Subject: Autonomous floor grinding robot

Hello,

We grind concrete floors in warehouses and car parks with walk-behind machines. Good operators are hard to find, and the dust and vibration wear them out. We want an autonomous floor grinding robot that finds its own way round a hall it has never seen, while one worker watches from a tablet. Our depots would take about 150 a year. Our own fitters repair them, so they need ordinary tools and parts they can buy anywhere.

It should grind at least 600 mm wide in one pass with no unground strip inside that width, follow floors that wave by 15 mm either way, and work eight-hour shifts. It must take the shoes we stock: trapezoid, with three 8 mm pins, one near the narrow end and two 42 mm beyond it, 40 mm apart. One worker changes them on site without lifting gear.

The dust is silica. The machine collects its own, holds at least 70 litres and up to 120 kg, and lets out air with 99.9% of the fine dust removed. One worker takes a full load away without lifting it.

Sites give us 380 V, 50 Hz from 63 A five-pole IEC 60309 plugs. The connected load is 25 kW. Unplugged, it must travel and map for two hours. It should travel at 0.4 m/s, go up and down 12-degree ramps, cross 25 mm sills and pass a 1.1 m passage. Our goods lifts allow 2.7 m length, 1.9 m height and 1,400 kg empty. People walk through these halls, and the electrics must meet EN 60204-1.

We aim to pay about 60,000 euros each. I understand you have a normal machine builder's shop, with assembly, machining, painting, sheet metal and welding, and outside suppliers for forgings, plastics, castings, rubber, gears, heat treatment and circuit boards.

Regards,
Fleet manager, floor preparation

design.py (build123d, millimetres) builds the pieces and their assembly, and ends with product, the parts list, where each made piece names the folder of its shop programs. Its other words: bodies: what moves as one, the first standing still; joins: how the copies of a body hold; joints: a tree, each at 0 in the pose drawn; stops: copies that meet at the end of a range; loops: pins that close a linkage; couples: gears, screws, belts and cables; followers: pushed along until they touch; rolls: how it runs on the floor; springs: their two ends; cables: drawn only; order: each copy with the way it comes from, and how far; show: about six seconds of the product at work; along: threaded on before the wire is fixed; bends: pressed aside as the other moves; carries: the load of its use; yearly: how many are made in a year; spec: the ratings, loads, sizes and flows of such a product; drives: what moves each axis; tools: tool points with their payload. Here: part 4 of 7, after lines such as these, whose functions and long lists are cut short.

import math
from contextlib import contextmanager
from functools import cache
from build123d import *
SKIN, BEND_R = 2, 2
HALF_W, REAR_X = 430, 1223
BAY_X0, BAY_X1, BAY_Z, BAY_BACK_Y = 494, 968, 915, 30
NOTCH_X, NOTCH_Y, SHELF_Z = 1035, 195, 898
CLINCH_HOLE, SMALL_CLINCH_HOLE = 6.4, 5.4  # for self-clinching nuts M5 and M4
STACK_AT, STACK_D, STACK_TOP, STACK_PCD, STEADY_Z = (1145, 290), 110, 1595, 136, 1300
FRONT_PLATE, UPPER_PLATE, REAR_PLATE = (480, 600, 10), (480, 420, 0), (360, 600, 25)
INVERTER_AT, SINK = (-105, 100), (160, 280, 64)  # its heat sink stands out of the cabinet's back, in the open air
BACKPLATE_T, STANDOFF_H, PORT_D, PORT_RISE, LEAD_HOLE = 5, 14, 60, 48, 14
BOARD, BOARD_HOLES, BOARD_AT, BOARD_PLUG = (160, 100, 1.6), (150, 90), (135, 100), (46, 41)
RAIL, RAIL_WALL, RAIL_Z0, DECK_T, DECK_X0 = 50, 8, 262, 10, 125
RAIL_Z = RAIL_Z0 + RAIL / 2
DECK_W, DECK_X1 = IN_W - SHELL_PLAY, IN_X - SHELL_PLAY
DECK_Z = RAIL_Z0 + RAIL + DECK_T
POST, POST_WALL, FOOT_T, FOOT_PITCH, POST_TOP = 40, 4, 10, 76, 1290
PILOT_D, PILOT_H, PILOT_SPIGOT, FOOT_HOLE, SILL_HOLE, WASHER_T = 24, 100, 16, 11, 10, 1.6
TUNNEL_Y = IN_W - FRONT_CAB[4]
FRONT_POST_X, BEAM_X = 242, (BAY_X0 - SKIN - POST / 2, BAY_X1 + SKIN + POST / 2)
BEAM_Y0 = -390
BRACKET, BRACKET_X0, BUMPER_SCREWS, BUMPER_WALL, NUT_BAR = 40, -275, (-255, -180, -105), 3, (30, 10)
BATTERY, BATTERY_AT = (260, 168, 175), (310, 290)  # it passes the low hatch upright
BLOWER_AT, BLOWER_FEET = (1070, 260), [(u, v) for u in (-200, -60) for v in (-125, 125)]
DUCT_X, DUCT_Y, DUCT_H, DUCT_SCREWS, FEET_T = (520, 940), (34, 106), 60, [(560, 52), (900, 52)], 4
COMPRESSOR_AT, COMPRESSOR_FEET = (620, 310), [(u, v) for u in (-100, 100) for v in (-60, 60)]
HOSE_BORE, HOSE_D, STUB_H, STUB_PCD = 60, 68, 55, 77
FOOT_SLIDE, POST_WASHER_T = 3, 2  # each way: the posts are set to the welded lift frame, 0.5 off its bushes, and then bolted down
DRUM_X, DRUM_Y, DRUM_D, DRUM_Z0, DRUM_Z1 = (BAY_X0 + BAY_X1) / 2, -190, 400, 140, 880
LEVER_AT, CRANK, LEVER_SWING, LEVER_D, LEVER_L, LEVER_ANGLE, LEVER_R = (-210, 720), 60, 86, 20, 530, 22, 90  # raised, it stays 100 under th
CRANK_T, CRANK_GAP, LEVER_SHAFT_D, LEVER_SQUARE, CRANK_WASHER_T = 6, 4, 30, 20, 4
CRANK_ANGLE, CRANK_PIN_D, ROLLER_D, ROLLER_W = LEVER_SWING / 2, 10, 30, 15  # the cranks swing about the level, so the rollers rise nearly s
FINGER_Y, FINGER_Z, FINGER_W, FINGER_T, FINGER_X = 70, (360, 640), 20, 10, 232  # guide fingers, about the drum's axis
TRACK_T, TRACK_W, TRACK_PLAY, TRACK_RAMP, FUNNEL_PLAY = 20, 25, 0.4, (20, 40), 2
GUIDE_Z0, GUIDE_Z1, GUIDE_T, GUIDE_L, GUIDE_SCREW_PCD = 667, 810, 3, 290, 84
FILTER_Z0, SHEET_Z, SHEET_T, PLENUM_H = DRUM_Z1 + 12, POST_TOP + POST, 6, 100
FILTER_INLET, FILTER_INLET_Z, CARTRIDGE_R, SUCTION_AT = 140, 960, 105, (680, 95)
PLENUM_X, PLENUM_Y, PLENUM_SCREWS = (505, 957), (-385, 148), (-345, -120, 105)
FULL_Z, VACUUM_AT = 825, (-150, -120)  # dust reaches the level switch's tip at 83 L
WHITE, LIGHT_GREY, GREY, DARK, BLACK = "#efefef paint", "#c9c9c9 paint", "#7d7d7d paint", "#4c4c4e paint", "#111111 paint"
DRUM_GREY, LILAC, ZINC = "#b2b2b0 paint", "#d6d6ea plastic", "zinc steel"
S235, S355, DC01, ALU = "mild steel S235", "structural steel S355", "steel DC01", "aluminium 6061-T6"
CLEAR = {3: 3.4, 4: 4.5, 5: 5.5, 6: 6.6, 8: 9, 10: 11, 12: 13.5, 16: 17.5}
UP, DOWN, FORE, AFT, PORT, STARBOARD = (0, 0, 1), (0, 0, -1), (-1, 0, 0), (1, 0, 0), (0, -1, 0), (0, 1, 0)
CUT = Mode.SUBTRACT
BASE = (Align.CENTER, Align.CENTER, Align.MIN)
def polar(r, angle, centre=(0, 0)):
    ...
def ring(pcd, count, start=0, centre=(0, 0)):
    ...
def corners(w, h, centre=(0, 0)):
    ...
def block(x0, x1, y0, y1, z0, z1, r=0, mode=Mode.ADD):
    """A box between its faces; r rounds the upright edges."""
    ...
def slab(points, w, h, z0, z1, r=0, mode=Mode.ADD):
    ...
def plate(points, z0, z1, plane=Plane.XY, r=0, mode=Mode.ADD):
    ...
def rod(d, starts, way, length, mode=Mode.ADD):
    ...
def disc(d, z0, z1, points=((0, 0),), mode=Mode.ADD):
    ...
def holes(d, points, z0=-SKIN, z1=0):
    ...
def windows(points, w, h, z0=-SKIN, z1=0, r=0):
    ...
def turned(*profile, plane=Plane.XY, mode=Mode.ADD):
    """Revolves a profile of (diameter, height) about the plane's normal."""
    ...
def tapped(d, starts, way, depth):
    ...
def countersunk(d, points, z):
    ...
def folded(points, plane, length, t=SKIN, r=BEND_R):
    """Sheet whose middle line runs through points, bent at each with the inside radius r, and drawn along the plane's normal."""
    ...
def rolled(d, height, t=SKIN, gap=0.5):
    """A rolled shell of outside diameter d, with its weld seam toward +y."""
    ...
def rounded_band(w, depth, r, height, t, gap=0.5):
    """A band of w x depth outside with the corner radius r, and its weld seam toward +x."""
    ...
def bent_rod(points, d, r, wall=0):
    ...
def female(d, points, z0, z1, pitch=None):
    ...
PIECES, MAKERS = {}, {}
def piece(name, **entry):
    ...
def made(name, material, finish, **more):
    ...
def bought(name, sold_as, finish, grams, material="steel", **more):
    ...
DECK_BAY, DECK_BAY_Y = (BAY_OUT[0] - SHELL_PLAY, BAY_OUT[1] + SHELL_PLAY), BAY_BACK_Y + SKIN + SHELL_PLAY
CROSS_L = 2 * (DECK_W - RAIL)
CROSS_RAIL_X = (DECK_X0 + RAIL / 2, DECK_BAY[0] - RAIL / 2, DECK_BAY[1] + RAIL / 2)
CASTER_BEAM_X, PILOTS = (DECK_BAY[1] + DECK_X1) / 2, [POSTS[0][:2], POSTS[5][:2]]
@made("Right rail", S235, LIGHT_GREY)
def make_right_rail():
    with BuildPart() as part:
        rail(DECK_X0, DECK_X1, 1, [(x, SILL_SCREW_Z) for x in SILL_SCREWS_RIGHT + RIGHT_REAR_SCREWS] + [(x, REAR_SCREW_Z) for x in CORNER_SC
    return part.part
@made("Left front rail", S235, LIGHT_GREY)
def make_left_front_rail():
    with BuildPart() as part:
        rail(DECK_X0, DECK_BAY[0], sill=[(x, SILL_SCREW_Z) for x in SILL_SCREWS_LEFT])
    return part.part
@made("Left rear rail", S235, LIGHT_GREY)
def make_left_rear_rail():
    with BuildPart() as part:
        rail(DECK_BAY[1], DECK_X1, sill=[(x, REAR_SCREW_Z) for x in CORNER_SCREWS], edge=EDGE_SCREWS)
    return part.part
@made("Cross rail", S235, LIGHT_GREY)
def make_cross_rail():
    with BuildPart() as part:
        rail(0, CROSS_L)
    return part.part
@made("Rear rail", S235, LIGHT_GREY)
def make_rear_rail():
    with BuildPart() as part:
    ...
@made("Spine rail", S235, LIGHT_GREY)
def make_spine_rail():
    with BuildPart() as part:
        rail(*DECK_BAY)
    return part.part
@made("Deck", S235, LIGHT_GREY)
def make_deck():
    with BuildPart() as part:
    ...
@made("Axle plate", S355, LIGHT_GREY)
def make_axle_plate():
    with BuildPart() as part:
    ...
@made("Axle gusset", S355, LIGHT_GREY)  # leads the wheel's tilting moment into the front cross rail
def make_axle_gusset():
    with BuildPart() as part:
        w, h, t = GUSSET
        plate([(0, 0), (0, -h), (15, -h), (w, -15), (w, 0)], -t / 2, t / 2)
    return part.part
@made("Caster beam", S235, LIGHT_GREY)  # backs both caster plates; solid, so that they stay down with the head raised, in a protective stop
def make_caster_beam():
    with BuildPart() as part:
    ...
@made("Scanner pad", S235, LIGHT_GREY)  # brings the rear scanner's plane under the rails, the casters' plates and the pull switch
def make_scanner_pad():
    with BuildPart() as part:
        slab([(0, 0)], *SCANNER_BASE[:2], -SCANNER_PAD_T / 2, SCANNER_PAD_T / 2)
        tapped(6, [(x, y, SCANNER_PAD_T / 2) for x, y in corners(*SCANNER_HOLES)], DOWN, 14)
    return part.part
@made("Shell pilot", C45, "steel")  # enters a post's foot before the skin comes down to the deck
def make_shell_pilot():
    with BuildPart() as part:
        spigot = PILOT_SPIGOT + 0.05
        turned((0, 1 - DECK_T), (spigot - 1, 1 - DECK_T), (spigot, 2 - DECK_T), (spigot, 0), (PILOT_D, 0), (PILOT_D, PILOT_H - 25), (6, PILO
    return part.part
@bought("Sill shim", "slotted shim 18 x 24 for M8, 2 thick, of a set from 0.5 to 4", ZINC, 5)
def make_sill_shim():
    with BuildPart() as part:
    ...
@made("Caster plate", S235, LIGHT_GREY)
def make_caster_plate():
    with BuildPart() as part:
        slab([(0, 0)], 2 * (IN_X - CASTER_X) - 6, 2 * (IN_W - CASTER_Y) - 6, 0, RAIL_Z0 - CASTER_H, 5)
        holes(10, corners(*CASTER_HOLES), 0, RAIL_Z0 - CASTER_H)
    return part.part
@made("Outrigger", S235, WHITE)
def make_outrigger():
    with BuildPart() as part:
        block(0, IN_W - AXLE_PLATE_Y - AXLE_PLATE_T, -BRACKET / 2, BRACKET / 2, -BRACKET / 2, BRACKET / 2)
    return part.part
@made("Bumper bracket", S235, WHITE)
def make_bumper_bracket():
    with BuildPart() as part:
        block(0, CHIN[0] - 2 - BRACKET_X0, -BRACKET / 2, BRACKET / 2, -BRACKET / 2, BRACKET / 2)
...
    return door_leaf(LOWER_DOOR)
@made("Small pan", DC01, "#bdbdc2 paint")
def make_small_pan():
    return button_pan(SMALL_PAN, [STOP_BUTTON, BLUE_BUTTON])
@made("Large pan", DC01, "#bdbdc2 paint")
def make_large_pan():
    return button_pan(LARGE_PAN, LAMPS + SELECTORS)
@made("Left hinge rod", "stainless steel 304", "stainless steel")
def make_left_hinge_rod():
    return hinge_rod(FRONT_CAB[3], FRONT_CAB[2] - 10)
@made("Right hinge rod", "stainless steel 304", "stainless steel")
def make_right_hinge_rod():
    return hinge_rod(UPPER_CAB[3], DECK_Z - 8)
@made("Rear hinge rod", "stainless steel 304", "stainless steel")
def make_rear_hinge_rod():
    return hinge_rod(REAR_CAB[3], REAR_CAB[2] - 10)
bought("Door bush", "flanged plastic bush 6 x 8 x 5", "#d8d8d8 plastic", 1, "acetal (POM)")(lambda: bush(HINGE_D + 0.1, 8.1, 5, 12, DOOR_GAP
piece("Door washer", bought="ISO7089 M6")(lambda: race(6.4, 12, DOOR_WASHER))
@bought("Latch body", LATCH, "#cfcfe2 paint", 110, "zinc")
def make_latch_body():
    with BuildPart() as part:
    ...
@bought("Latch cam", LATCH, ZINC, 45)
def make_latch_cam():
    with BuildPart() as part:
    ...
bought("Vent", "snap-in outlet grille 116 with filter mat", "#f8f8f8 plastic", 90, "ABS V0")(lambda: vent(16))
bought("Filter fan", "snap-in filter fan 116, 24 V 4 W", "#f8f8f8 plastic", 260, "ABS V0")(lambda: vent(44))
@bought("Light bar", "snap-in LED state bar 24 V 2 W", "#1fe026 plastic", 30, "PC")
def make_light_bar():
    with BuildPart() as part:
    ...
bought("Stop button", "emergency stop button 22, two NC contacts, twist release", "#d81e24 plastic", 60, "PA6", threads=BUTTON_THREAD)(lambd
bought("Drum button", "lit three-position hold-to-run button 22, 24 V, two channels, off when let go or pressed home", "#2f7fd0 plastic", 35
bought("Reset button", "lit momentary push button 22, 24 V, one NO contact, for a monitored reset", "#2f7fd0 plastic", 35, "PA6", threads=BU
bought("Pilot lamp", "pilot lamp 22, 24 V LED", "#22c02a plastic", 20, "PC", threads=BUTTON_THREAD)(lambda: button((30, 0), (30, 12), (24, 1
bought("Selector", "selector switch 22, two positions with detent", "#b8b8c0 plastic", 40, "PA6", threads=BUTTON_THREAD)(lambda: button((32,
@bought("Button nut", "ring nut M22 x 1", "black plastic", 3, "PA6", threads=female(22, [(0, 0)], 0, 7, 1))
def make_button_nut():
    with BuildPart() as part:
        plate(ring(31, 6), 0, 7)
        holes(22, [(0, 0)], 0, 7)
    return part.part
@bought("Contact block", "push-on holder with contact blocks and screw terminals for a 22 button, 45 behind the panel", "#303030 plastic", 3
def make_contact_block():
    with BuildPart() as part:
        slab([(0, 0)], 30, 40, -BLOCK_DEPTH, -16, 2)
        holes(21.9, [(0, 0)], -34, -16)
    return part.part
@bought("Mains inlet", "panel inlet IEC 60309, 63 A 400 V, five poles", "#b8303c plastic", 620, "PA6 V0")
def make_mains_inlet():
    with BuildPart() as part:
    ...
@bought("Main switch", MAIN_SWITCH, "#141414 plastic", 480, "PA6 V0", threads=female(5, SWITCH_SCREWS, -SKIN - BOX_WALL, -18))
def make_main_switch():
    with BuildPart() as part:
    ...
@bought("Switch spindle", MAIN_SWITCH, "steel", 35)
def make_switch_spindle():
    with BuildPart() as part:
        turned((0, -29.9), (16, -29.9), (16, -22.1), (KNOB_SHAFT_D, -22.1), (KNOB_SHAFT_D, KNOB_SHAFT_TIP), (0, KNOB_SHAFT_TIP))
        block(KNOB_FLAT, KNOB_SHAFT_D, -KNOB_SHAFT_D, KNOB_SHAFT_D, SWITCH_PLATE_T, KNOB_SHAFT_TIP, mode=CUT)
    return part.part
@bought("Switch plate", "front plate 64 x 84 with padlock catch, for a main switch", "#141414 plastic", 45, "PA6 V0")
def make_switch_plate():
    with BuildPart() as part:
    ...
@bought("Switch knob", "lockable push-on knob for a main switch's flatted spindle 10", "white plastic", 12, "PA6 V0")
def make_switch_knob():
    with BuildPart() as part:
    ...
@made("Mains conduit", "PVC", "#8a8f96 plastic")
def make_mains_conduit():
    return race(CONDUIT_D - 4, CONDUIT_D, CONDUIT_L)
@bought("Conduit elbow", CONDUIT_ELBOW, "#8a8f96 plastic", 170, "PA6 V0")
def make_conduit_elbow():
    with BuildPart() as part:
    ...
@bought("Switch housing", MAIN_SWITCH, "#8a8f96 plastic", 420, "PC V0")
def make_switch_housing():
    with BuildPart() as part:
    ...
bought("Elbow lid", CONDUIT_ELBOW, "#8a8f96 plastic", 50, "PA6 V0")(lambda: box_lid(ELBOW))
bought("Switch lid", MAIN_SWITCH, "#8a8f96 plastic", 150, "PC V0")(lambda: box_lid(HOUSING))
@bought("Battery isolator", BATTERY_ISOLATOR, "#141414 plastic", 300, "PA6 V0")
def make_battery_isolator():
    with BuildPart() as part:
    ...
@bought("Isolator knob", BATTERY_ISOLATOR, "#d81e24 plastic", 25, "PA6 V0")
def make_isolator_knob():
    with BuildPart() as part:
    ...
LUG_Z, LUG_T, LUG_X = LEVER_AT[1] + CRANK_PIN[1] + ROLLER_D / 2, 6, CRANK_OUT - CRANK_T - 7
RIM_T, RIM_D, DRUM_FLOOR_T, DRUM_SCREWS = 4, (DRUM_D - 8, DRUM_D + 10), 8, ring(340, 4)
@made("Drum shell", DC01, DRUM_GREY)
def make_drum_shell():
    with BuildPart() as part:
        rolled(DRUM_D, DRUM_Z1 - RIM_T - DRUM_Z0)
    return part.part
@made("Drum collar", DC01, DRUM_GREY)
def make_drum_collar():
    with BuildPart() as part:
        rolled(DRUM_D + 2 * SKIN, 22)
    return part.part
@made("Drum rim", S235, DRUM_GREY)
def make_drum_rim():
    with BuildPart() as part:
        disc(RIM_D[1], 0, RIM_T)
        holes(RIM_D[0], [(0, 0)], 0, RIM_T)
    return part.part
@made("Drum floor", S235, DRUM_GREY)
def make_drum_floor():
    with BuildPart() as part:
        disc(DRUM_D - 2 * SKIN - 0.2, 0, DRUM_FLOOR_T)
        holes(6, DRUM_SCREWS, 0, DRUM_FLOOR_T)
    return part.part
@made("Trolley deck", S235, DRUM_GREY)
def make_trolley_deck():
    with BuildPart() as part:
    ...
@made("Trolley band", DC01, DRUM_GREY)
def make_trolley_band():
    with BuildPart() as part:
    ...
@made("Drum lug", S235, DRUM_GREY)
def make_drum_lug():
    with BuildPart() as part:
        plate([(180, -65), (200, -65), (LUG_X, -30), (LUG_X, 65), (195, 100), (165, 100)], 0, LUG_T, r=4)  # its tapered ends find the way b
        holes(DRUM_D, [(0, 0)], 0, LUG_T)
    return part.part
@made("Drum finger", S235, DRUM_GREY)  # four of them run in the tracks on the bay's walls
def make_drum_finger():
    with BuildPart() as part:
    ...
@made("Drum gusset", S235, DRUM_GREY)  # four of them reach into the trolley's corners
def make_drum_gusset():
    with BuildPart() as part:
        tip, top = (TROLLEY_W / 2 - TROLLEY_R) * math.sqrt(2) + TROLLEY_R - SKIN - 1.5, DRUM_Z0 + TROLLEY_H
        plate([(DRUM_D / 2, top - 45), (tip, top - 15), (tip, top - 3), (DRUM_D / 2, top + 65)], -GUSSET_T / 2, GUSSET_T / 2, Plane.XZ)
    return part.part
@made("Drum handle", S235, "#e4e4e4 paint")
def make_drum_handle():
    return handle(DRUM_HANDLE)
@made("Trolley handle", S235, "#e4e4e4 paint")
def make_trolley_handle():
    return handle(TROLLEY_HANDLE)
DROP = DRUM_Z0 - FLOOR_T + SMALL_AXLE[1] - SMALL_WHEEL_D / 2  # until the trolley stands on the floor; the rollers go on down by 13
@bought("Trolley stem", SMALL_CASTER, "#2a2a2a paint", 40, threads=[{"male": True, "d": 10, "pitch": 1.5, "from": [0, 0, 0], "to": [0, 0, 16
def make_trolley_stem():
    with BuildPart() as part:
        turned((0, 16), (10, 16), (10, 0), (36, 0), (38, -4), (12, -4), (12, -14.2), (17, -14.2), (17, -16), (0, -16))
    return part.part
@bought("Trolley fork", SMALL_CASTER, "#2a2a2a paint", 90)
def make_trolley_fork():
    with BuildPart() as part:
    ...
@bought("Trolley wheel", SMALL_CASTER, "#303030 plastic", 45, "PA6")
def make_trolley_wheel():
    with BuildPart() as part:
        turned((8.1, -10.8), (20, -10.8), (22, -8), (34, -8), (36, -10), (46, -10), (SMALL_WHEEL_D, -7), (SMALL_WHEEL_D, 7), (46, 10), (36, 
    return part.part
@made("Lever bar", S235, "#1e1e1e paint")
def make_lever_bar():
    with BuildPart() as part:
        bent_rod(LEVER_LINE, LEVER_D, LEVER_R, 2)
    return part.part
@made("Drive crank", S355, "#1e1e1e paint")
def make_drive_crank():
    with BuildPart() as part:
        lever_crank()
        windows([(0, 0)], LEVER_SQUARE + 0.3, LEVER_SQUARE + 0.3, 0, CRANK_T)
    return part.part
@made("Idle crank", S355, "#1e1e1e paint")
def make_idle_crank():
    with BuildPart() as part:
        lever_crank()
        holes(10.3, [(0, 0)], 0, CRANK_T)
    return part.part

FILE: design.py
@made("Crank pin", S355, "#1e1e1e paint")
def make_crank_pin():
    with BuildPart() as part:
        disc(CRANK_PIN_D, 0, CRANK_T + ROLLER_W - 0.3)
        tapped(5, [(0, 0, CRANK_T + ROLLER_W - 0.3)], DOWN, 10)
    return part.part


ROLLER = "sealed needle roller bearing NATR 10 PP, a track roller 10 x 30 x 15"
bought("Crank roller inner", ROLLER, "steel", 20)(lambda: race(CRANK_PIN_D, 19, ROLLER_W))


@bought("Crank roller outer", ROLLER, "steel", 45)
def make_crank_roller_outer():
    with BuildPart() as part:
        turned((19.1, 0.5), (ROLLER_D, 0.5), (ROLLER_D, ROLLER_W - 0.5), (19.1, ROLLER_W - 0.5))
    return part.part


piece("Roller washer", bought="ISO7093 M5")(lambda: race(5.3, 15, 1))


@made("Drum stop", S235, LIGHT_GREY)  # the drum is rolled in until its fingers meet both stops, which square it
def make_drum_stop():
    with BuildPart() as part:
        slab([(0, 0)], TRACK_T, TRACK_W, FINGER_Z[0] - DROP - 15, FINGER_Z[1] + 15)
    return part.part


@made("Drum keeper", S235, LIGHT_GREY)  # a finger rolls in below it; as the drum rises, its ramp draws the finger to the stop and keeps it there
def make_drum_keeper():
    with BuildPart() as part:
        low = FINGER_T / 2 + 10 - DROP
        plate([(0, 15), (-TRACK_W - 5, 15), (-TRACK_W - 5, low), (-TRACK_RAMP[0], low), (0, low + TRACK_RAMP[1])], -TRACK_T / 2, TRACK_T / 2, r=2)
    return part.part


@made("Funnel rail", S235, LIGHT_GREY)  # steers the drum's shell to the middle of the bay
def make_funnel_rail():
    with BuildPart() as part:
        wall, throat = (BAY_X1 - BAY_X0) / 2, DRUM_D / 2 + FUNNEL_PLAY
        plate([(wall, -175), (wall, 40), (throat, 40), (throat, -50), (wall - 6, -175)], -LUG_T / 2, LUG_T / 2)
    return part.part


def guide_plate():
    """On the bay's rear wall, and folded round onto the skin."""
    m = GUIDE_T / 2
    folded([(-m, GUIDE_L - HALF_W), (-m, -HALF_W - GUIDE_T - m), (22, -HALF_W - GUIDE_T - m)], Plane.XY.offset(GUIDE_Z0), GUIDE_Z1 - GUIDE_Z0, GUIDE_T, GUIDE_T)
    for d, points in ((LEVER_SHAFT_D + 1, [LEVER_AT]), (CLEAR[6], GUIDE_SCREWS), (CLEAR[5], [GUIDE_FRONT_SCREW])):
        rod(d, [(0, y, z) for y, z in points], FORE, GUIDE_T, CUT)


@made("Rear guide", S235, "#68686a paint")
def make_rear_guide():
    with BuildPart() as part:
        guide_plate()
    return part.part


@made("Front guide", S235, "#68686a paint")
def make_front_guide():
    with BuildPart() as part:
        guide_plate()
        mirror(about=Plane.YZ, mode=Mode.REPLACE)
    return part.part


GEARMOTOR = "worm gear motor 48 V 30 W, self-locking, 1 rpm, 120 N m, with output torque sensor, limit switches and hand crank drive"
MOTOR_FEET = shifted(GUIDE_SCREWS, -LEVER_AT[0], -LEVER_AT[1])


@bought("Lever motor", GEARMOTOR, "#8e9092 paint", 4300, threads=female(6, MOTOR_FEET, 0, 14))
def make_lever_motor():
    with BuildPart() as part:
        slab([(0, 0)], 108, 108, 0, 73, 24)
        rod(70, [(0, -50, 37)], PORT, 140)
        rod(16, [(0, -190, 37)], PORT, 12)  # socket
        plate(ring(11.5, 6, 0, (-20, 37)), 190, 202, Plane.XZ)  # for the hand crank, behind the corner hatch
        holes(LEVER_SHAFT_D + 0.1, [(0, 0)], 0, 60)
        holes(LEVER_SHAFT_D + 10.1, [(0, 0)], 20, 40)
        holes(6, MOTOR_FEET, 0, 14)
    return part.part


LEVER_SHOULDER = -SKIN - GUIDE_T - CRANK_GAP
SQUARE_END = LEVER_SHOULDER - CRANK_T + 0.5  # short of the crank's face, so that the end washer clamps the crank on the shoulder


@bought("Lever shaft", GEARMOTOR, "steel", 480, threads=female(6, [(0, 0)], SQUARE_END, SQUARE_END + 16))
def make_lever_shaft():
    with BuildPart() as part:
        disc(LEVER_SHAFT_D, LEVER_SHOULDER, 59)
        disc(LEVER_SHAFT_D + 10, 20.1, 39.9)
        slab([(0, 0)], LEVER_SQUARE, LEVER_SQUARE, SQUARE_END, LEVER_SHOULDER)
        holes(6, [(0, 0)], SQUARE_END, SQUARE_END + 16)
    return part.part


@bought("Crank washer", "countersunk end washer 32 x 4 for M6", "blackened steel", 22)
def make_crank_washer():
    with BuildPart() as part:
        disc(32, 0, CRANK_WASHER_T)
        holes(CLEAR[6], [(0, 0)], 0, CRANK_WASHER_T)
        countersunk(6, [(0, 0)], CRANK_WASHER_T)
    return part.part


@made("Pivot pad", S235, ZINC)
def make_pivot_pad():
    with BuildPart() as part:
        slab([(0, 0)], 104, 104, 0, 12, 24)
        holes(6, MOTOR_FEET, 0, 12)
        holes(8, [(0, 0)], 0, 12)
    return part.part


bought("Lever spacer", "nylon spacer washer 10.5 x 30 x 8", "#d8d8d8 plastic", 6, "PA6")(lambda: race(10.5, LEVER_SHAFT_D, 8))  # keeps the idle crank off the guide


@bought("Lever pivot", "shoulder screw 10 x 16, M8, low head", "blackened steel", 20, threads=[{"male": True, "d": 8, "pitch": 1.25, "from": [0, 0, 0], "to": [0, 0, -11]}])
def make_lever_pivot():
    with BuildPart() as part:
        grip = SKIN + GUIDE_T + CRANK_GAP + CRANK_T + 1
        turned((0, -11), (8, -11), (8, 0), (10, 0), (10, grip), (16, grip), (16, grip + 3), (0, grip + 3))
        plate(ring(5.8, 6), grip - 1, grip + 3, mode=CUT)
    return part.part


# ---------------------------------------------------------------- filter, about the drum's axis
GASKET_T, PLENUM_GASKET = FILTER_Z0 - SKIN - DRUM_Z1, (2.5, 2)  # the plenum's is drawn free, and squeezed to 2
PLENUM_R, PLENUM_FLANGE_T, PLENUM_LID_T = 20, 4, 5
SHEET_TOP, SUCTION_L, INLET_PIPE_L = SHEET_Z + SHEET_T, 460, 56
CARTRIDGES = ring(2 * CARTRIDGE_R, 3, 90)
NECK_D, NECK_L, SOCKET_PCD = 74, 26, 112  # round thread Rd 74 x 4
CARTRIDGE_SCREWS = [p for k, at in enumerate(CARTRIDGES) for p in ring(SOCKET_PCD, 2, 90 + 120 * k, at)]
BAFFLE_R, BAFFLE_H, BAFFLE_T = 152, 260, 3
FINAL_FILTER, FINAL_AT = (300, 130, 70), (0, 258)
FINAL_SCREWS = ring(FINAL_FILTER[0] + 20, 2)
LID_HOLES = [(x - DRUM_X, y - DRUM_Y) for x in BEAM_X for y in PLENUM_SCREWS]
SUCTION = (SUCTION_AT[0] - DRUM_X, SUCTION_AT[1] - DRUM_Y)
SHEET_X, SHEET_Y = BEAM_X[1] + POST / 2 - DRUM_X, (BEAM_Y0 - DRUM_Y - 4, TUNNEL_Y - 12 - DRUM_Y)
PLENUM_W, PLENUM_D, PLENUM_MID = PLENUM_X[1] - PLENUM_X[0], PLENUM_Y[1] - PLENUM_Y[0], sum(PLENUM_Y) / 2 - DRUM_Y
HOPPER_D, HOPPER_SPIGOT, HOPPER_DEPTH, HOPPER_MOUTH, HOPPER_R, HOPPER_LIP = RIM_D[0] - 4, 24, 62, 350, 5, 4  # its wall stands at 65 degrees: dust slides off, and it centres the rim


@made("Filter shell", DC01, DRUM_GREY)
def make_filter_shell():
    with BuildPart() as part:
        rolled(DRUM_D, SHEET_Z - FILTER_Z0)
        rod(HOSE_BORE + 0.2, [(*polar(DRUM_D / 2 - 10, FILTER_INLET), FILTER_INLET_Z - FILTER_Z0)], (*polar(1, FILTER_INLET), 0), 20, CUT)
    return part.part


def hopper_line():
    """The hopper's inside, from its mouth up to the flange: radius, height under the flange's top."""
    r = HOPPER_D / 2 - SKIN
    return [(HOPPER_MOUTH / 2 - HOPPER_LIP, SKIN - HOPPER_DEPTH), (HOPPER_MOUTH / 2, SKIN - HOPPER_DEPTH), (r, -HOPPER_SPIGOT), (r, 0), (DRUM_D / 2 + 10, 0)]


@made("Hopper", DC01, DRUM_GREY)
def make_hopper():
    with BuildPart() as part:
        with BuildSketch(Plane.XZ):
            with BuildLine() as inside:
                FilletPolyline(*hopper_line(), radius=HOPPER_R)
            line = inside.wire()
            outside = line.offset_2d(SKIN, side=Side.RIGHT, closed=True)
            add(Face(outside))
        revolve()
    return part.part


@bought("Drum gasket", "self-adhesive closed-cell EPDM foam ring 395 x 418, 15 thick", "black rubber", 35, "foam")  # drawn as the drum squeezes it, by a third
def make_drum_gasket():
    with BuildPart() as part:
        disc(DRUM_D + 18, 0, GASKET_T)
        holes(HOPPER_D + 7, [(0, 0)], 0, GASKET_T)
    return part.part


@made("Tube sheet", S235, DRUM_GREY)
def make_tube_sheet():
    with BuildPart() as part:
        block(-SHEET_X, SHEET_X, *SHEET_Y, 0, SHEET_T, 10)
        for d, points in ((NECK_D + 2, CARTRIDGES), (6, CARTRIDGE_SCREWS + shifted(FINAL_SCREWS, *FINAL_AT)), (CLEAR[8], LID_HOLES), (HOSE_BORE + 0.4, [SUCTION]), (20, [(0, 0)])):
            holes(d, points, 0, SHEET_T)
    return part.part


def pipe(d, length):
    with BuildPart() as part:
        turned((d - 4, 0), (d, 0), (d, length), (d - 4, length))
    return part.part


@made("Inlet pipe", S235, DRUM_GREY)
def make_inlet_pipe():
    return pipe(HOSE_BORE, INLET_PIPE_L)


@made("Suction pipe", S235, DRUM_GREY)
def make_suction_pipe():
    return pipe(HOSE_BORE, SUCTION_L)


@made("Inlet baffle", S355, DRUM_GREY)  # takes the jet from the inlet, so that the grit falls into the drum and spares the cartridges
def make_inlet_baffle():
    with BuildPart() as part:
        half = math.sqrt((DRUM_D / 2 - SKIN) ** 2 - BAFFLE_R**2)
        block(-half, half, 0, BAFFLE_H, -BAFFLE_T, 0)
    return part.part


# With the drum rolled away, the cartridges are unscrewed by hand and come down through the hopper
@bought("Cartridge", "screw-in filter cartridge 145 x 380, Rd 74 x 4, coated polyester, class M, with seal", "#e8e4d4 plastic", 1400, "PET", threads=[{"male": True, "d": NECK_D, "pitch": 4, "from": [0, 0, 0], "to": [0, 0, NECK_L]}])
def make_cartridge():
    with BuildPart() as part:
        turned((0, -380), (145, -380), (145, -3), (96, -3), (96, 0), (NECK_D, 0), (NECK_D, NECK_L), (60, NECK_L), (60, -12), (96, -12), (96, -370), (0, -370))
    return part.part


@bought("Cartridge socket", "flanged socket Rd 74 x 4 for screw-in filter cartridges", "aluminium", 220, "aluminium", threads=female(NECK_D, [(0, 0)], 0, NECK_L - SHEET_T, 4))
def make_cartridge_socket():
    with BuildPart() as part:
        turned((NECK_D, 0), (SOCKET_PCD + 18, 0), (SOCKET_PCD + 18, 8), (92, 8), (92, NECK_L - SHEET_T), (NECK_D, NECK_L - SHEET_T))
        holes(CLEAR[6], ring(SOCKET_PCD, 2), 0, 8)
    return part.part


@bought("Final filter", "filter cassette H13, 300 x 130 x 70, with flange and seal", "#e8e4d4 plastic", 700, "PET")  # over the suction pipe's mouth
def make_final_filter():
    with BuildPart() as part:
        w, depth, h = FINAL_FILTER
        slab([(0, 0)], w + 40, depth, 0, 8, 4)
        slab([(0, 0)], w, depth, 8, h, 4)
        windows([(0, 0)], w - 12, depth - 12, 0, 20)
        windows([(12 * k, 0) for k in range(-11, 12)], 4, depth - 12, 20, h)  # the ways through its pleats
        holes(CLEAR[6], FINAL_SCREWS, 0, 8)
    return part.part


def plenum_frame(t):
    with BuildPart() as part:
        block(-SHEET_X, SHEET_X, *SHEET_Y, 0, t, 10)
        windows([(0, PLENUM_MID)], PLENUM_W - 24, PLENUM_D - 24, 0, t, 10)
        holes(CLEAR[8], LID_HOLES, 0, t)
    return part.part


@made("Plenum gasket", "rubber EPDM", "black rubber")
def make_plenum_gasket():
    return plenum_frame(PLENUM_GASKET[0])


@made("Plenum flange", S235, DRUM_GREY)
def make_plenum_flange():
    return plenum_frame(PLENUM_FLANGE_T)


VALVE_PITCH = 76
VALVE_SCREWS = [p for at in CARTRIDGES for p in ring(VALVE_PITCH, 2, 0, at)]


@made("Plenum wall", DC01, DRUM_GREY)
def make_plenum_wall():
    with BuildPart() as part:
        rounded_band(PLENUM_W, PLENUM_D, PLENUM_R, PLENUM_H - PLENUM_FLANGE_T - PLENUM_LID_T, SKIN)
    return part.part


@made("Plenum lid", S235, DRUM_GREY)
def make_plenum_lid():
    with BuildPart() as part:
        slab([(0, PLENUM_MID)], PLENUM_W + 6, PLENUM_D + 6, -PLENUM_LID_T, 0, PLENUM_R + 3)
        holes(25, CARTRIDGES, -PLENUM_LID_T)
        holes(5, VALVE_SCREWS, -PLENUM_LID_T)
        holes(16, [(0, 0), VACUUM_AT], -PLENUM_LID_T)
    return part.part


LEVEL_HEAD, VACUUM_H, GLAND_H = 55, 58, 22


def fine_thread(d, length):
    return [{"male": True, "d": d, "pitch": 1.5, "from": [0, 0, 0], "to": [0, 0, -length]}]


# It hangs between the cartridges, down through the hopper's mouth; the lowered drum rolls out 14 under its tip
@bought("Level switch", "capacitive rod level switch for dust, M20 x 1.5, 510 long, with build-up shield and sealing ring, 24 V", "stainless steel", 620, threads=fine_thread(20, 12))
def make_level_switch():
    with BuildPart() as part:
        turned((0, FULL_Z - SHEET_TOP), (12, FULL_Z - SHEET_TOP), (16, FULL_Z - SHEET_TOP + 3), (16, -12), (20, -12), (20, 0), (24, 0), (24, LEVEL_HEAD), (0, LEVEL_HEAD))
        plate(ring(31, 6), 0, 10)
    return part.part


@bought("Vacuum sensor", "vacuum transmitter M16 x 1.5 with sealing ring, 0 to -30 kPa, 24 V, 0 to 10 V", "stainless steel", 90, threads=fine_thread(16, 10))
def make_vacuum_sensor():
    with BuildPart() as part:
        turned((0, -10), (16, -10), (16, 0), (22, 0), (22, VACUUM_H - 12), (12, VACUUM_H - 12), (12, VACUUM_H), (0, VACUUM_H))
        plate(ring(27.5, 6), 0, 8)
        holes(3, [(0, 0)], -10, 4)
    return part.part


@bought("Lid gland", "cable gland M16 x 1.5 with sealing ring, for a lead of 5", "nickel", 20, "brass", threads=fine_thread(16, 8))
def make_lid_gland():
    with BuildPart() as part:
        turned((0, -8), (16, -8), (16, 0), (18, 0), (18, GLAND_H - 4), (12, GLAND_H), (0, GLAND_H))
        plate(ring(23, 6), 0, 4)
        holes(5, [(0, 0)], -8, GLAND_H)
    return part.part


@bought("Pulse valve", "diaphragm pulse valve G3/4 with blow nozzle and flange seal, 24 V 8 W", "aluminium", 620, "aluminium")
def make_pulse_valve():
    with BuildPart() as part:
        slab([(0, 0)], 56, 92, 0, 5, 12)
        turned((16, -60), (24, -60), (24, 5), (56, 5), (56, 44), (24, 50), (0, 50), (0, 0), (16, 0))
        slab([(0, 0)], 30, 34, 48, 80, 3)
        rod(26, [(0, 0, 24)], AFT, 44)
        holes(CLEAR[5], ring(VALVE_PITCH, 2, 90), 0, 5)
    return part.part


STACK_FLANGE_T, SILENCER_PIPE_L = 6, 66


@made("Silencer tube", S235, "#a9a9a9 paint")
def make_silencer_tube():
    return pipe(STACK_D, STACK_TOP - 2 - SHELF_Z - STACK_FLANGE_T)


@made("Silencer flange", S235, "#a9a9a9 paint")
def make_silencer_flange():
    with BuildPart() as part:
        slab([(0, 0)], 122, 122, 0, STACK_FLANGE_T, 10)
        holes(HOSE_BORE + 0.4, [(0, 0)], 0, STACK_FLANGE_T)
        holes(CLEAR[6], ring(STACK_PCD, 4, 45), 0, STACK_FLANGE_T)
    return part.part


@bought("Silencer cap", "ribbed push-in rubber vent cap for tube 110 x 2", "#a9a9a9 plastic", 90, "rubber EPDM")
def make_silencer_cap():
    with BuildPart() as part:
        bore = STACK_D - 4  # the rib is 2 wider
        turned((0, 0), (STACK_D, 0), (STACK_D, -2), (bore, -2), (bore, -12), (bore + 2, -13), (bore + 2, -16), (bore - 2, -24), (bore - 10, -24), (bore - 10, -4), (0, -4))
        windows([(0, 11 * k) for k in range(-2, 3)], 76, 8, -4, r=2)
        windows([(0, 33 * k) for k in (-1, 1)], 56, 8, -4, r=2)
    return part.part


@made("Silencer steady", S235, "#a9a9a9 paint")
def make_silencer_steady():
    with BuildPart() as part:
        disc(20, 0, STACK_AT[1] - STACK_D / 2 - NOTCH_Y)
        tapped(6, [(0, 0, 0)], UP, 14)
    return part.part


@made("Silencer pipe", S235, "#a9a9a9 paint")
def make_silencer_pipe():
    return pipe(HOSE_BORE, SILENCER_PIPE_L)


bought("Silencer liner", "acoustic foam tube 106 x 20", "#404040 plastic", 120, "foam")(lambda: race(66, STACK_D - 4, 640))
BLOWER_AXIS_Z, BLOWER_IN, BLOWER_OUT = 200, (-250, -80, 52), (15, STACK_AT[1] - BLOWER_AT[1], 400)
MOUNT_H, AIR_OUTLET = 20, (-60, -92, 140)


@bought("Blower", "side-channel blower 380 V 2.2 kW, 320 m3/h, 220 mbar, with vacuum relief valve", "#b5b8bc paint", 31000, "aluminium")
def make_blower():
    with BuildPart() as part:
        block(-220, -40, -140, 140, 0, FEET_T, 8)
        turned((0, -290), (150, -290), (176, -270), (176, -50), (250, -40), (316, -20), (326, -4), (326, 16), (316, 32), (270, 48), (0, 52), plane=Plane.YZ.shift_origin((0, 0, BLOWER_AXIS_Z - MOUNT_H)))
        for s in (-1, 1):  # its own silencers
            rod(70, [(-220, s * 80, BLOWER_IN[2] - MOUNT_H + 6)], AFT, 210)
        block(-200, -60, -50, 50, FEET_T, 110)
        block(-220, -120, -45, 45, 260, 316, 6)  # terminal box
        rod(60, [(BLOWER_IN[0], BLOWER_IN[1], BLOWER_IN[2] - MOUNT_H + 6)], AFT, 40)
        disc(60, 280, BLOWER_OUT[2] - MOUNT_H, [BLOWER_OUT[:2]])
        holes(CLEAR[8], BLOWER_FEET, 0, FEET_T)
        turned((200, -14), (300, -14), (300, 34), (200, 34), plane=Plane.YZ.shift_origin((0, 0, BLOWER_AXIS_Z - MOUNT_H)), mode=CUT)  # the side channel
        rod(52, [(BLOWER_IN[0], BLOWER_IN[1], BLOWER_IN[2] - MOUNT_H + 6)], AFT, 238, CUT)
        holes(52, [BLOWER_OUT[:2]], 300, BLOWER_OUT[2])
    return part.part


HOSE = "antistatic polyurethane suction hose, 60 bore"
BLOWER_MOUTH = (BLOWER_AT[0] + BLOWER_IN[0], BLOWER_AT[1] + BLOWER_IN[1], DECK_Z + BLOWER_IN[2] + 6)
SUCTION_END, EXHAUST_Z = SHEET_TOP - SUCTION_L, (DECK_Z + BLOWER_OUT[2] - 28, SHELF_Z - 28)


@bought("Suction hose", HOSE + ", 0.7 m", "#3a3a3c plastic", 600, "TPU")
def make_suction_hose():
    with BuildPart() as part:
        x, y, z = BLOWER_MOUTH
        bent_rod([(*SUCTION_AT, SUCTION_END + 30), (*SUCTION_AT, 760), (SUCTION_AT[0], y, z), (x + 28, y, z)], HOSE_D, 130, (HOSE_D - HOSE_BORE) / 2)
    return part.part


EXHAUST_X, EXHAUST_R = BLOWER_AT[0] + BLOWER_OUT[0], 70


@bought("Exhaust hose", HOSE + ", 0.2 m", "#3a3a3c plastic", 170, "TPU")  # an S, over the main switch's housing
def make_exhaust_hose():
    with BuildPart() as part:
        shift, middle = STACK_AT[0] - EXHAUST_X, (DECK_Z + BLOWER_OUT[2] + SHELF_Z + STACK_FLANGE_T - SILENCER_PIPE_L) / 2
        bend = math.acos(1 - shift / (2 * EXHAUST_R + 1))
        half = shift / 2 / math.tan(bend)
        line = [(EXHAUST_X, EXHAUST_Z[0]), (EXHAUST_X, middle - half), (STACK_AT[0], middle + half), (STACK_AT[0], EXHAUST_Z[1])]
        bent_rod([(x, STACK_AT[1], z) for x, z in line], HOSE_D, EXHAUST_R, (HOSE_D - HOSE_BORE) / 2)
    return part.part


CUFF_GRIP, CUFF_L = 32, 64


@bought("Hose cuff", "screw-on end cuff for suction hose, 60 bore", "#3a3a3c plastic", 60, "TPU")
def make_hose_cuff():
    with BuildPart() as part:
        turned((HOSE_BORE, 0), (HOSE_D, 0), (HOSE_D, CUFF_GRIP), (HOSE_D + 8, CUFF_GRIP + 4), (HOSE_D + 8, CUFF_L), (HOSE_BORE, CUFF_L))
    return part.part


@bought("Hose clip", "worm-drive hose clip 50 to 70", "stainless steel", 28)
def make_hose_clip():
    with BuildPart() as part:
        disc(HOSE_D + 1.6, -6, 6)
        block(HOSE_D / 2, HOSE_D / 2 + 10, -10, 10, -6, 6, 2)
        holes(HOSE_D, [(0, 0)], -6, 6)
    return part.part


@bought("Rubber mount", "rubber mount 30 x 20, stud M8 and thread M8", "black rubber", 35, threads=[{"male": True, "d": 8, "pitch": 1.25, "from": [0, 0, 0], "to": [0, 0, -9]}] + female(8, [(0, 0)], MOUNT_H, MOUNT_H - 9))
def make_rubber_mount():
    with BuildPart() as part:
        turned((0, -9), (8, -9), (8, 0), (30, 0), (30, MOUNT_H), (8, MOUNT_H), (8, MOUNT_H - 9), (0, MOUNT_H - 9))
    return part.part


@bought("Compressor", "oil-free compressor 230 V 550 W on a 4 L tank, 6 bar, with pressure switch and relief valve", "#3c5f96 paint", 17000)
def make_compressor():
    with BuildPart() as part:
        block(-115, 115, -75, 75, 0, FEET_T, 8)
        block(-60, 60, -40, 40, FEET_T, 290)
        turned((0, -135), (90, -125), (150, -90), (150, 90), (90, 125), (0, 135), plane=Plane.YZ.shift_origin((0, 0, 140)))
        rod(110, [(-110, 0, 290)], AFT, 220)
        rod(18, [(110, 0, 290)], AFT, 12)  # socket
        slab([(-70, 0), (70, 0)], 70, 80, 320, 390, 10)
        rod(26, [(AIR_OUTLET[0], -70, AIR_OUTLET[2])], PORT, -70 - AIR_OUTLET[1])  # the tank's outlet, G3/4
        holes(CLEAR[8], COMPRESSOR_FEET, 0, FEET_T)
    return part.part


# ---------------------------------------------------------------- electrics
FRAME_T, POLE_X = 5, 95


@bought("Battery", "LiFePO4 battery 24 V 50 Ah, 100 A, with protection board, thermistor and terminal fuse", "#25303c plastic", 11000, "ABS V0")
def make_battery():
    with BuildPart() as part:
        slab([(0, 0)], BATTERY[0], BATTERY[1], 0, BATTERY[2], 6)
        disc(20, BATTERY[2], BATTERY[2] + 12, [(-POLE_X, 0), (POLE_X, 0)])
    return part.part


@made("Battery frame", S235, ZINC)
def make_battery_frame():
    with BuildPart() as part:
        slab([(0, 0)], BATTERY[0] + 20, BATTERY[1] + 62, 0, FRAME_T, 8)
        windows([(0, 0)], BATTERY[0] + 0.6, BATTERY[1] + 0.6, 0, FRAME_T, 3)
        holes(CLEAR[6], [(0, s * (BATTERY[1] / 2 + 20)) for s in (-1, 1)], 0, FRAME_T)
    return part.part


STRAP_W, STRAP_T = 30, 3
STRAP_PAD_L, STRAP_PAD_T, STRAP_PAD_FITTED = 160, 10, 6.5
STRAP_RISE = BATTERY[2] + STRAP_PAD_FITTED - FRAME_T
STRAP_LINE = [(0, s * (BATTERY[1] / 2 + y), z + STRAP_T / 2) for s, y, z in ((-1, 32, 0), (-1, 5, 0), (-1, 5, STRAP_RISE), (1, 5, STRAP_RISE), (1, 5, 0), (1, 32, 0))]


@made("Battery strap", S235, ZINC)
def make_battery_strap():
    with BuildPart() as part:
        folded([p[1:] for p in STRAP_LINE], Plane.YZ.offset(-STRAP_W / 2), STRAP_W, STRAP_T, STRAP_T)
        holes(CLEAR[6], [(0, s * (BATTERY[1] / 2 + 20)) for s in (-1, 1)], 0, STRAP_T)
    return part.part


@bought("Battery pad", f"self-adhesive closed-cell EPDM foam strip {STRAP_W} x {STRAP_PAD_T}, {STRAP_PAD_L} long", "black rubber", 7, "foam")  # drawn as the strap squeezes it onto the battery, by a third
def make_battery_pad():
    with BuildPart() as part:
        slab([(0, 0)], STRAP_W, STRAP_PAD_L, -STRAP_PAD_FITTED, 0)
    return part.part


# Units screwed to a backplate: sold as, width, height, depth, grams, finish
UNITS = {
    "Inverter": ("frequency inverter 380 V 18.5 kW 38 A with through-wall heat sink, safe torque off and RS485", 210, 340, 165, 11000, "#33363a plastic"),
    "Line filter": ("three-phase line filter and reactor 50 A", 90, 260, 120, 7500, "aluminium"),
    "Braking resistor": ("braking resistor 32 ohm 1.5 kW with thermostat and thermal cut-out", 70, 320, 60, 2800, "aluminium"),
    "Power supply": ("power supply and LiFePO4 charger 230 V to 48 V 3 kW 62 A, current-limited", 180, 280, 70, 4000, "aluminium"),
    "Servo driver": ("servo driver 48 V, 40 A, 100 A peak, with brake output, safe torque off, safely limited speed and CAN", 100, 190, 60, 1100, "#202020 paint"),
    "Fuse block": ("fuse block 58 V, two ways of 60 A and two of 15 A, with negative bar", 60, 130, 60, 350, "#202020 plastic"),
    "Tilt sensor": ("two-axis safety inclination sensor 24 V with gyro, 50 ms, with two OSSD outputs", 60, 100, 60, 260, "aluminium"),
    "Computer": ("fanless industrial computer 24 V 45 W, eight Ethernet ports with 60 W of PoE, CAN and RS485", 230, 170, 70, 2600, "#3a3d42 paint"),
}
# Modules on a 35 mm rail, likewise
MODULES = {
    "Contactor": ("contactor 65 A, three poles, 24 V coil, mirror contacts", 55, 120, 115, 950, "#d8d8d8 plastic"),
    "Breaker": ("circuit breaker 50 A, three poles", 54, 90, 70, 380, "#eeeeee plastic"),
    "Terminals": ("covered four-pole distribution block 125 A, 1.5 to 35 mm2, seven ways a pole, with earth bar", 110, 90, 50, 420, "#8a8f96 plastic"),
    "Earth terminal": ("earth terminal block, 1.5 to 16 mm2, six ways", 24, 60, 48, 90, "#9ac020 plastic"),
    "Signal terminals": ("strip of 20 double-deck spring terminals 0.14 to 2.5 mm2, 40 ways, with end plates", 110, 70, 48, 240, "#8a8f96 plastic"),
    "Control terminals": ("strip of 34 triple-deck spring terminals 0.14 to 2.5 mm2, 102 ways, with 24 V and 0 V bridges and earth bar", 180, 102, 58, 640, "#8a8f96 plastic"),
    "Converter": ("DC converter 48 V to 24 V 20 A", 86, 125, 120, 1350, "aluminium"),
    "Battery contactor": ("DC contactor 48 V 150 A with fuse 100 A, 48 V coil", 60, 100, 90, 600, "#202020 plastic"),
    "Actuator driver": ("two-channel H-bridge driver 48 V 10 A with safe torque off and CAN", 70, 100, 60, 300, "#2c6a3c plastic"),
    "Safety relay": ("configurable two-channel safety relay 24 V with 36 inputs, for stop buttons, switches, 8k2 edges, nine OSSD pairs and a monitored reset", 90, 100, 115, 640, "#e8c81c plastic"),
    "Router": ("industrial 4G and Wi-Fi router with Ethernet switch, 24 V 8 W", 48, 120, 100, 480, "#30343a paint"),
    "Leakage breaker": ("residual current breaker with overload trip 63 A, four poles, type B", 108, 90, 72, 720, "#eeeeee plastic"),
    "Phase relay": ("phase order and phase loss relay 380 V", 23, 90, 70, 120, "#d8d8d8 plastic"),
    "Motor starter": ("motor starter 2.5 to 6.3 A with overload and short-circuit trip, 24 V coil", 45, 120, 92, 620, "#d8d8d8 plastic"),
    "Control breaker": ("circuit breaker 2 A, three poles", 54, 90, 70, 340, "#eeeeee plastic"),
    "Supply breaker": ("circuit breaker 16 A, one pole and neutral", 18, 90, 70, 130, "#eeeeee plastic"),
    "Fused terminals": ("eight fused terminals 24 V, 2 to 6 A", 64, 60, 48, 160, "#8a8f96 plastic"),
}


def unit_screws(name):
    return corners(UNITS[name][1] - 24, UNITS[name][2] - 20) if UNITS[name][4] > 3000 else ring(UNITS[name][2] - 20, 2, 90)


def unit(name):
    with BuildPart() as part:
        w, h, depth = UNITS[name][1:4]
        slab([(0, 0)], w, h, 0, 3, 3)
        slab([(0, 0)], w, h - 44, 3, depth, 3)
        if name == "Inverter":
            slab([(0, 0)], *SINK[:2], -SINK[2], 0, 3)
            windows([(k * 10, 0) for k in range(-7, 8)], 6, SINK[1], -SINK[2], -BACKPLATE_T - STANDOFF_H - SKIN - 2)
        else:
            windows([(k * 10, 0) for k in range(1 - w // 20, w // 20)], 5, h - 44, 6, 0.35 * depth)  # heat sink
        slab([(0, h / 6)], w * 0.45, h / 6, depth, depth + 3, 2)  # display or type plate
        slab([(k * w / 3.4, 16 - h / 2) for k in (-1, 0, 1)], w / 3.8, 14, depth - 28, depth - 2, 2)  # keyed plugs, facing down
        holes(CLEAR[5], unit_screws(name), 0, 3)
    return part.part


def module(name):
    with BuildPart() as part:
        w, h, depth = MODULES[name][1:4]
        slab([(0, 0)], w, h, 2, 0.68 * depth)
        slab([(0, 0)], w, 45, 0.68 * depth, depth)
        plate([(-17.6, 7.5), (17.6, 7.5), (17.6, 6.4), (16.9, 6.4), (17.6, 2), (-17.6, 2), (-16.9, 6.4), (-17.6, 6.4)], -w, w, Plane.YZ, mode=CUT)  # snaps on the rail
        holes(7, [((k + 0.5) * w / n - w / 2, s * (h / 4 + 11)) for n in [max(w // 18, 1)] for k in range(n) for s in (-1, 1)], 0.68 * depth - 8, depth)
    return part.part


for _table, _make in ((UNITS, unit), (MODULES, module)):
    for _name, _row in _table.items():
        bought(_name, _row[0], _row[5], _row[4], "aluminium" if _make is unit else "PA6 V0")(lambda n=_name, make=_make: make(n))
RAIL_L, RAIL_SCREW = 340, 320


@bought("Mounting rail", "top-hat rail EN 60715, 35 x 7.5 x 340", ZINC, 115)
def make_mounting_rail():
    with BuildPart() as part:
        half = [(13.5, 0), (13.5, 6.5), (17.5, 6.5), (17.5, 7.5), (12.5, 7.5), (12.5, 1)]
        plate(half + [(-y, z) for y, z in half[::-1]], -RAIL_L / 2, RAIL_L / 2, Plane.YZ)
        holes(CLEAR[5], ring(RAIL_SCREW, 2), 0, 1)
    return part.part


# What each backplate carries: its units (name, place), and its rails (height, modules with their places)
MAINS_GEAR = ([("Inverter", INVERTER_AT), ("Line filter", (70, 90)), ("Braking resistor", (170, 100))], [(-190, [("Breaker", 0), ("Contactor", -62), ("Contactor", -124), ("Earth terminal", 41), ("Signal terminals", 110)])])
DRIVE_GEAR = ([("Power supply", (-115, 120)), ("Servo driver", (45, 140)), ("Servo driver", (160, 140)), ("Fuse block", (-205, -170)), ("Tilt sensor", (205, -170))], [(-170, [("Battery contactor", -130), ("Converter", -48), ("Actuator driver", 40), ("Safety relay", 122)])])
CONTROL_GEAR = ([("Computer", (-95, 70))], [(-110, [("Control terminals", -62), ("Fused terminals", 66), ("Router", 128)])])
SUPPLY_GEAR = ([], [(40, [("Leakage breaker", -100), ("Control breaker", -17), ("Phase relay", 23), ("Motor starter", 58), ("Motor starter", 104), ("Supply breaker", 140)]), (-160, [("Terminals", -100), ("Signal terminals", 100)])])


def backplate(size, gear, board=False):
    with BuildPart() as part:
        slab([(0, 0)], size[0], size[1], -BACKPLATE_T, 0, 4)
        holes(CLEAR[6], corners(size[0] - 30, size[1] - 30), -BACKPLATE_T)
        holes(5, [p for name, at in gear[0] for p in shifted(unit_screws(name), *at)] + [p for v, _ in gear[1] for p in ring(RAIL_SCREW, 2, 0, (0, v))], -BACKPLATE_T)
        if board:
            holes(4.2, corners(*BOARD_HOLES, BOARD_AT), -BACKPLATE_T)
    return part.part


@made("Mains backplate", S235, ZINC)
def make_mains_backplate():
    with BuildPart() as part:
        add(backplate(FRONT_PLATE, MAINS_GEAR))
        windows([INVERTER_AT], SINK[0] + 2, SINK[1] + 2, -BACKPLATE_T, 0, 3)
    return part.part


@made("Drive backplate", S235, ZINC)
def make_drive_backplate():
    return backplate(FRONT_PLATE, DRIVE_GEAR)


@made("Control backplate", S235, ZINC)
def make_control_backplate():
    return backplate(UPPER_PLATE, CONTROL_GEAR, True)


@made("Supply backplate", S235, ZINC)
def make_supply_backplate():
    return backplate(REAR_PLATE, SUPPLY_GEAR)


@made("Signal board", "FR4", "#1c6b34 plastic")
def make_signal_board():
    with BuildPart() as part:
        slab([(0, 0)], BOARD[0], BOARD[1], 0, BOARD[2])
        holes(3.2, corners(*BOARD_HOLES), 0, BOARD[2])
    return part.part

def grommet(d, wall, lip):
    with BuildPart() as part:
        turned((d - lip, 2), (d + lip + 1, 2), (d + lip + 1, 0), (d, 0), (d, -wall), (d + 1.4, -wall), (d - 1, -wall - 4), (d - lip, -wall - 4))
    return part.part


def cable_entry(at):
    """A grommet at that place, whose membrane closes round each cable that passes it."""
    rim, local = grommet(PORT_D, SKIN, 5), (at * Pos(0, 0, -SKIN / 2)).inverse()
    with BuildPart() as part:
        disc(PORT_D - 2, -SKIN, 0)
        for lead in CABLES:
            points = [(local * Pos(*station[1])).position for station in lead["through"]]
            for a, b in zip(points, points[1:]):
                if (a.Z < 0) != (b.Z < 0) and (spot := a + (b - a) * (a.Z / (a.Z - b.Z))).length < PORT_D / 2:
                    rod(lead["d"], [spot - (b - a).normalized() * 20], b - a, 40, CUT)
        add(rim)
    return part.solids().sort_by(SortBy.VOLUME)[-1]


bought("Grommet", "rubber snap grommet for a 60 hole in 2 mm sheet", "black rubber", 12, "rubber EPDM")(lambda: grommet(PORT_D, SKIN, 5))
bought("Seat grommet", "rubber snap grommet for a 10 hole in a 6 mm wall", "black rubber", 1, "rubber EPDM")(lambda: grommet(10, SEAT_TUBE[2], 2))
bought("Cheek grommet", "rubber snap grommet for a 14 hole in 2 mm sheet", "black rubber", 1, "rubber EPDM")(lambda: grommet(LEAD_HOLE, SKIN, 3))
bought("Bumper grommet", "rubber snap grommet for a 14 hole in a 3 mm wall", "black rubber", 1, "rubber EPDM")(lambda: grommet(LEAD_HOLE, BUMPER_WALL, 3))
bought("Deck grommet", "rubber snap grommet for a 14 hole in 10 mm plate", "black rubber", 2, "rubber EPDM")(lambda: grommet(LEAD_HOLE, DECK_T, 3))


@bought("Cable duct", "open wiring duct 72 x 60, cut to 420", "#8a8f96 plastic", 260, "PVC")
def make_cable_duct():
    with BuildPart() as part:
        block(*DUCT_X, *DUCT_Y, 0, DUCT_H)
        block(*DUCT_X, DUCT_Y[0] + 2, DUCT_Y[1] - 2, 2, DUCT_H, mode=CUT)
        holes(CLEAR[6], DUCT_SCREWS, 0, 2)
    return part.part


# ---------------------------------------------------------------- standard parts
HEADS = {"ISO4762": {5: (8.5, 5), 6: (10, 6), 8: (13, 8), 10: (16, 10)}, "ISO7380": {3: (5.7, 1.65), 4: (7.6, 2.2), 5: (9.5, 2.75), 6: (10.5, 3.3), 8: (14, 4.4)}, "ISO4017": {6: (10, 4), 8: (13, 5.3), 10: (16, 6.4), 12: (18, 7.5), 16: (24, 10)}}
SCREW_NAMES = {"ISO4762": "Cap screw", "ISO7380": "Button screw", "ISO4017": "Bolt", "ISO10642": "Flat screw"}
CAP, BUTTON, HEX, FLAT = SCREW_NAMES


def screw_shape(kind, d, length):
    with BuildPart() as part:
        w, h = HEADS.get(kind, {}).get(d, (d, 0))
        head = {CAP: [(d, 0), (w, 0), (w, 0.9 * h), (0.9 * w, h)], BUTTON: [(d, 0), (w, 0), (w, 0.15 * h), (0.86 * w, 0.5 * h), (0.5 * w, h)], FLAT: [(d, -0.62 * d), (2.24 * d, 0)]}.get(kind, [(d, 0)])
        turned((0, -length), (0.8 * d, -length), (d, 0.1 * d - length), *head, (0, head[-1][1]))
        if kind == HEX:
            plate(ring(w / math.cos(math.pi / 6), 6), 0, h)
        else:
            plate(ring((0.92 if kind == CAP else 0.68) * d, 6), h - 0.42 * d, h, mode=CUT)
    return part.part

def screw(kind, d, length):
    name = f"{SCREW_NAMES[kind]} M{d}x{length}"
    if name not in PIECES:
        piece(name, bought=f"{kind} M{d}x{length}")(lambda: screw_shape(kind, d, length))
    return name


def lock_nut(d, flats, body, height):
    with BuildPart() as part:
        plate(ring(flats / math.cos(math.pi / 6), 6), 0, body)
        turned((0, body), (0.94 * flats, body), (0.8 * flats, height), (0, height))
        holes(d, [(0, 0)], 0, height)
    return part.part


def rivet():
    with BuildPart() as part:
        turned((0, 2.4), (4, 1.8), (7, 0), (4, 0), (4, -7), (7, -7), (4, -8.8), (0, -9.4))
    return part.part


def clinch_nut(d, hole, body):
    with BuildPart() as part:
        turned((d, -0.9), (hole, -0.9), (hole, 0), (body, 0), (body, 2), (d, 2))
    return part.part


@bought("Earth stud", "earthing stud M6 with ring lug and toothed lock washers", "brass", 8, "brass", threads=[{"male": True, "d": 6, "pitch": 1, "from": [0, 0, 0], "to": [0, 0, -9]}])
def make_earth_stud():
    with BuildPart() as part:
        turned((0, -9), (6, -9), (6, 0), (13, 0), (13, 3), (6, 3), (6, 14), (0, 14))
        plate(ring(11.5, 6), 3, 8)
    return part.part


@bought("Bonding stud", "flanged weld stud for earthing, M6 x 14, with ring lug, lock washer and nut", ZINC, 8)
def make_bonding_stud():
    with BuildPart() as part:
        turned((0, 0), (14, 0), (14, 3), (6, 3), (6, 14), (0, 14))
        plate(ring(11.5, 6), 3, 8)
    return part.part


LOCK_WASHERS = {10: (10.7, 16.6, 2.5), 12: (13, 19.5, 2.5), 16: (17, 25.4, 3.4)}
for _d, _sizes in LOCK_WASHERS.items():
    bought(f"Lock washer M{_d}", f"wedge-lock washer pair DIN 25201 M{_d}", ZINC, _d // 3)(lambda s=_sizes: race(*s))
piece("Foot washer", bought="ISO7089 M8")(lambda: race(8.4, 16, WASHER_T))
piece("Post washer", bought="ISO7089 M10")(lambda: race(10.5, 20, POST_WASHER_T))
piece("Clinch nut M4", bought="CLINCH M4")(lambda: clinch_nut(4, SMALL_CLINCH_HOLE, 7.9))
piece("Clinch nut M5", bought="CLINCH M5")(lambda: clinch_nut(5, CLINCH_HOLE, 8.7))
piece("Lock nut M10", bought="ISO7040 M10")(lambda: lock_nut(10, 16, 8.4, 11.4))
piece("Lock nut M20", bought="ISO7040 M20")(lambda: lock_nut(20, 30, 18, 24))
piece("Rivet", bought="RIVET 4x7")(rivet)
piece("Dowel", bought="ISO2338 6x28")(lambda: Cylinder(3, 28, align=BASE))
piece("Plate standoff", bought=f"STANDOFF M6x{STANDOFF_H}")(lambda: race(6, 8.75, STANDOFF_H))
piece("Board standoff", bought="STANDOFF M3x12")(lambda: race(3, 4.2, 12))


# ================================================================ layout, in the order of assembly
# Screws of the head, the drives and the drum lever that have no lock washer go in with threadlocker, and those that reach into oil or vacuum with thread sealant; neither is listed
AT, BODIES, JOINS, ORDER = {}, {"chassis": []}, [], []
OPEN = [(ORDER, "chassis")]
ORIGIN = Location()
LEFT = Plane((0, -HALF_W, 0), AFT, PORT).location
RIGHT = Plane((0, HALF_W, 0), FORE, STARBOARD).location
REAR = Plane((REAR_X, 0, 0), STARBOARD, AFT).location
FLIP = Rot(180, 0, 0)


def facing(point, way, x=None):
    return (Plane(point, x, way) if x else Plane(point, z_dir=way)).location


def way_of(at, local=UP):
    return tuple(round(v, 5) + 0 for v in (at * Pos(*local)).position - at.position)


def place(name, *places, body=None):
    """Adds copies of a piece to the product, and gives their names."""
    first = len(AT.setdefault(name, []))
    AT[name] += places
    copies = [f"{name}-{first + k + 1}" for k in range(len(places))]
    BODIES.setdefault(body or OPEN[-1][1], []).extend(copies)
    return copies


def step(copies, way=None, travel=60, **how):
    OPEN[-1][0].append({"put": list(copies), **({"from": list(way), "travel": travel} if way else {}), **how})


def join(copies, others, kind):
    JOINS.extend([a, b, kind] for a in copies for b in others)


def put(name, *places, way=UP, travel=60, body=None, path=None, **joins):
    """Places copies, each coming from its own direction way (or along path), and joins them: weld=[copies] and so on."""
    copies = place(name, *places, body=body)
    for direction in dict.fromkeys(way_of(at, way) for at in places):
        same = [c for c, at in zip(copies, places) if way_of(at, way) == direction]
        step(same, path=[list(p) for p in path]) if path else step(same, direction, travel)
    for kind, others in joins.items():
        join(copies, others, kind)
    return copies


def screws(kind, d, length, at, points, z=0, body=None, below=False, singly=False, path=None, locked=False):
    """Screws at points of the frame at, bearing at height z; below: driven upward; singly: each is reached from its own side; locked: on wedge-lock washers."""
    if singly:
        return [screws(kind, d, length, at, [p], z, body, below, locked=locked)[0] for p in points]
    seats = [at * Pos(x, y, z) * (FLIP if below else ORIGIN) for x, y in points]
    if locked:
        put(f"Lock washer M{d}", *seats, travel=length + 4, body=body)
    return put(screw(kind, d, length), *[seat * Pos(0, 0, LOCK_WASHERS[d][2] if locked else 0) for seat in seats], travel=length + 4, body=body, path=path)


@contextmanager
def group(name, way=UP, travel=60, body=None, **how):
    """What is placed inside is built aside, and then put in as one."""
    OPEN.append(([], body or OPEN[-1][1]))
    yield
    steps = OPEN.pop()[0]
    OPEN[-1][0].append({"group": name, "steps": steps})
    step(["@" + name], None if how else way, travel, **how)


# ---------------------------------------------------------------- chassis
RAIL_Y = DECK_W - RAIL / 2
ACROSS = Rot(0, 0, 90)
deck = put("Deck", Pos(0, 0, DECK_Z))
right_rail = put("Right rail", Pos(DECK_X0, RAIL_Y, RAIL_Z), way=DOWN, weld=deck)
left_rail = put("Left front rail", Pos(DECK_X0, -RAIL_Y, RAIL_Z), way=DOWN, weld=deck)
corner_rail = put("Left rear rail", Pos(DECK_BAY[1], -RAIL_Y, RAIL_Z), way=DOWN, weld=deck)
cross_rails = put("Cross rail", *[Pos(x, -CROSS_L / 2, RAIL_Z) * ACROSS for x in CROSS_RAIL_X], way=DOWN, weld=deck + right_rail)
join(cross_rails[:2], left_rail, "weld")
join(cross_rails[2:], corner_rail, "weld")
rear_rail = put("Rear rail", Pos(DECK_X1 - RAIL / 2, -CROSS_L / 2, RAIL_Z) * ACROSS, way=DOWN, weld=deck + right_rail + corner_rail)
put("Spine rail", Pos(DECK_BAY[0], DECK_BAY_Y + RAIL / 2, RAIL_Z), way=DOWN, weld=deck + cross_rails[1:])
caster_beam = put("Caster beam", Pos(CASTER_BEAM_X, 0, RAIL_Z) * ACROSS, way=DOWN, weld=right_rail + corner_rail)
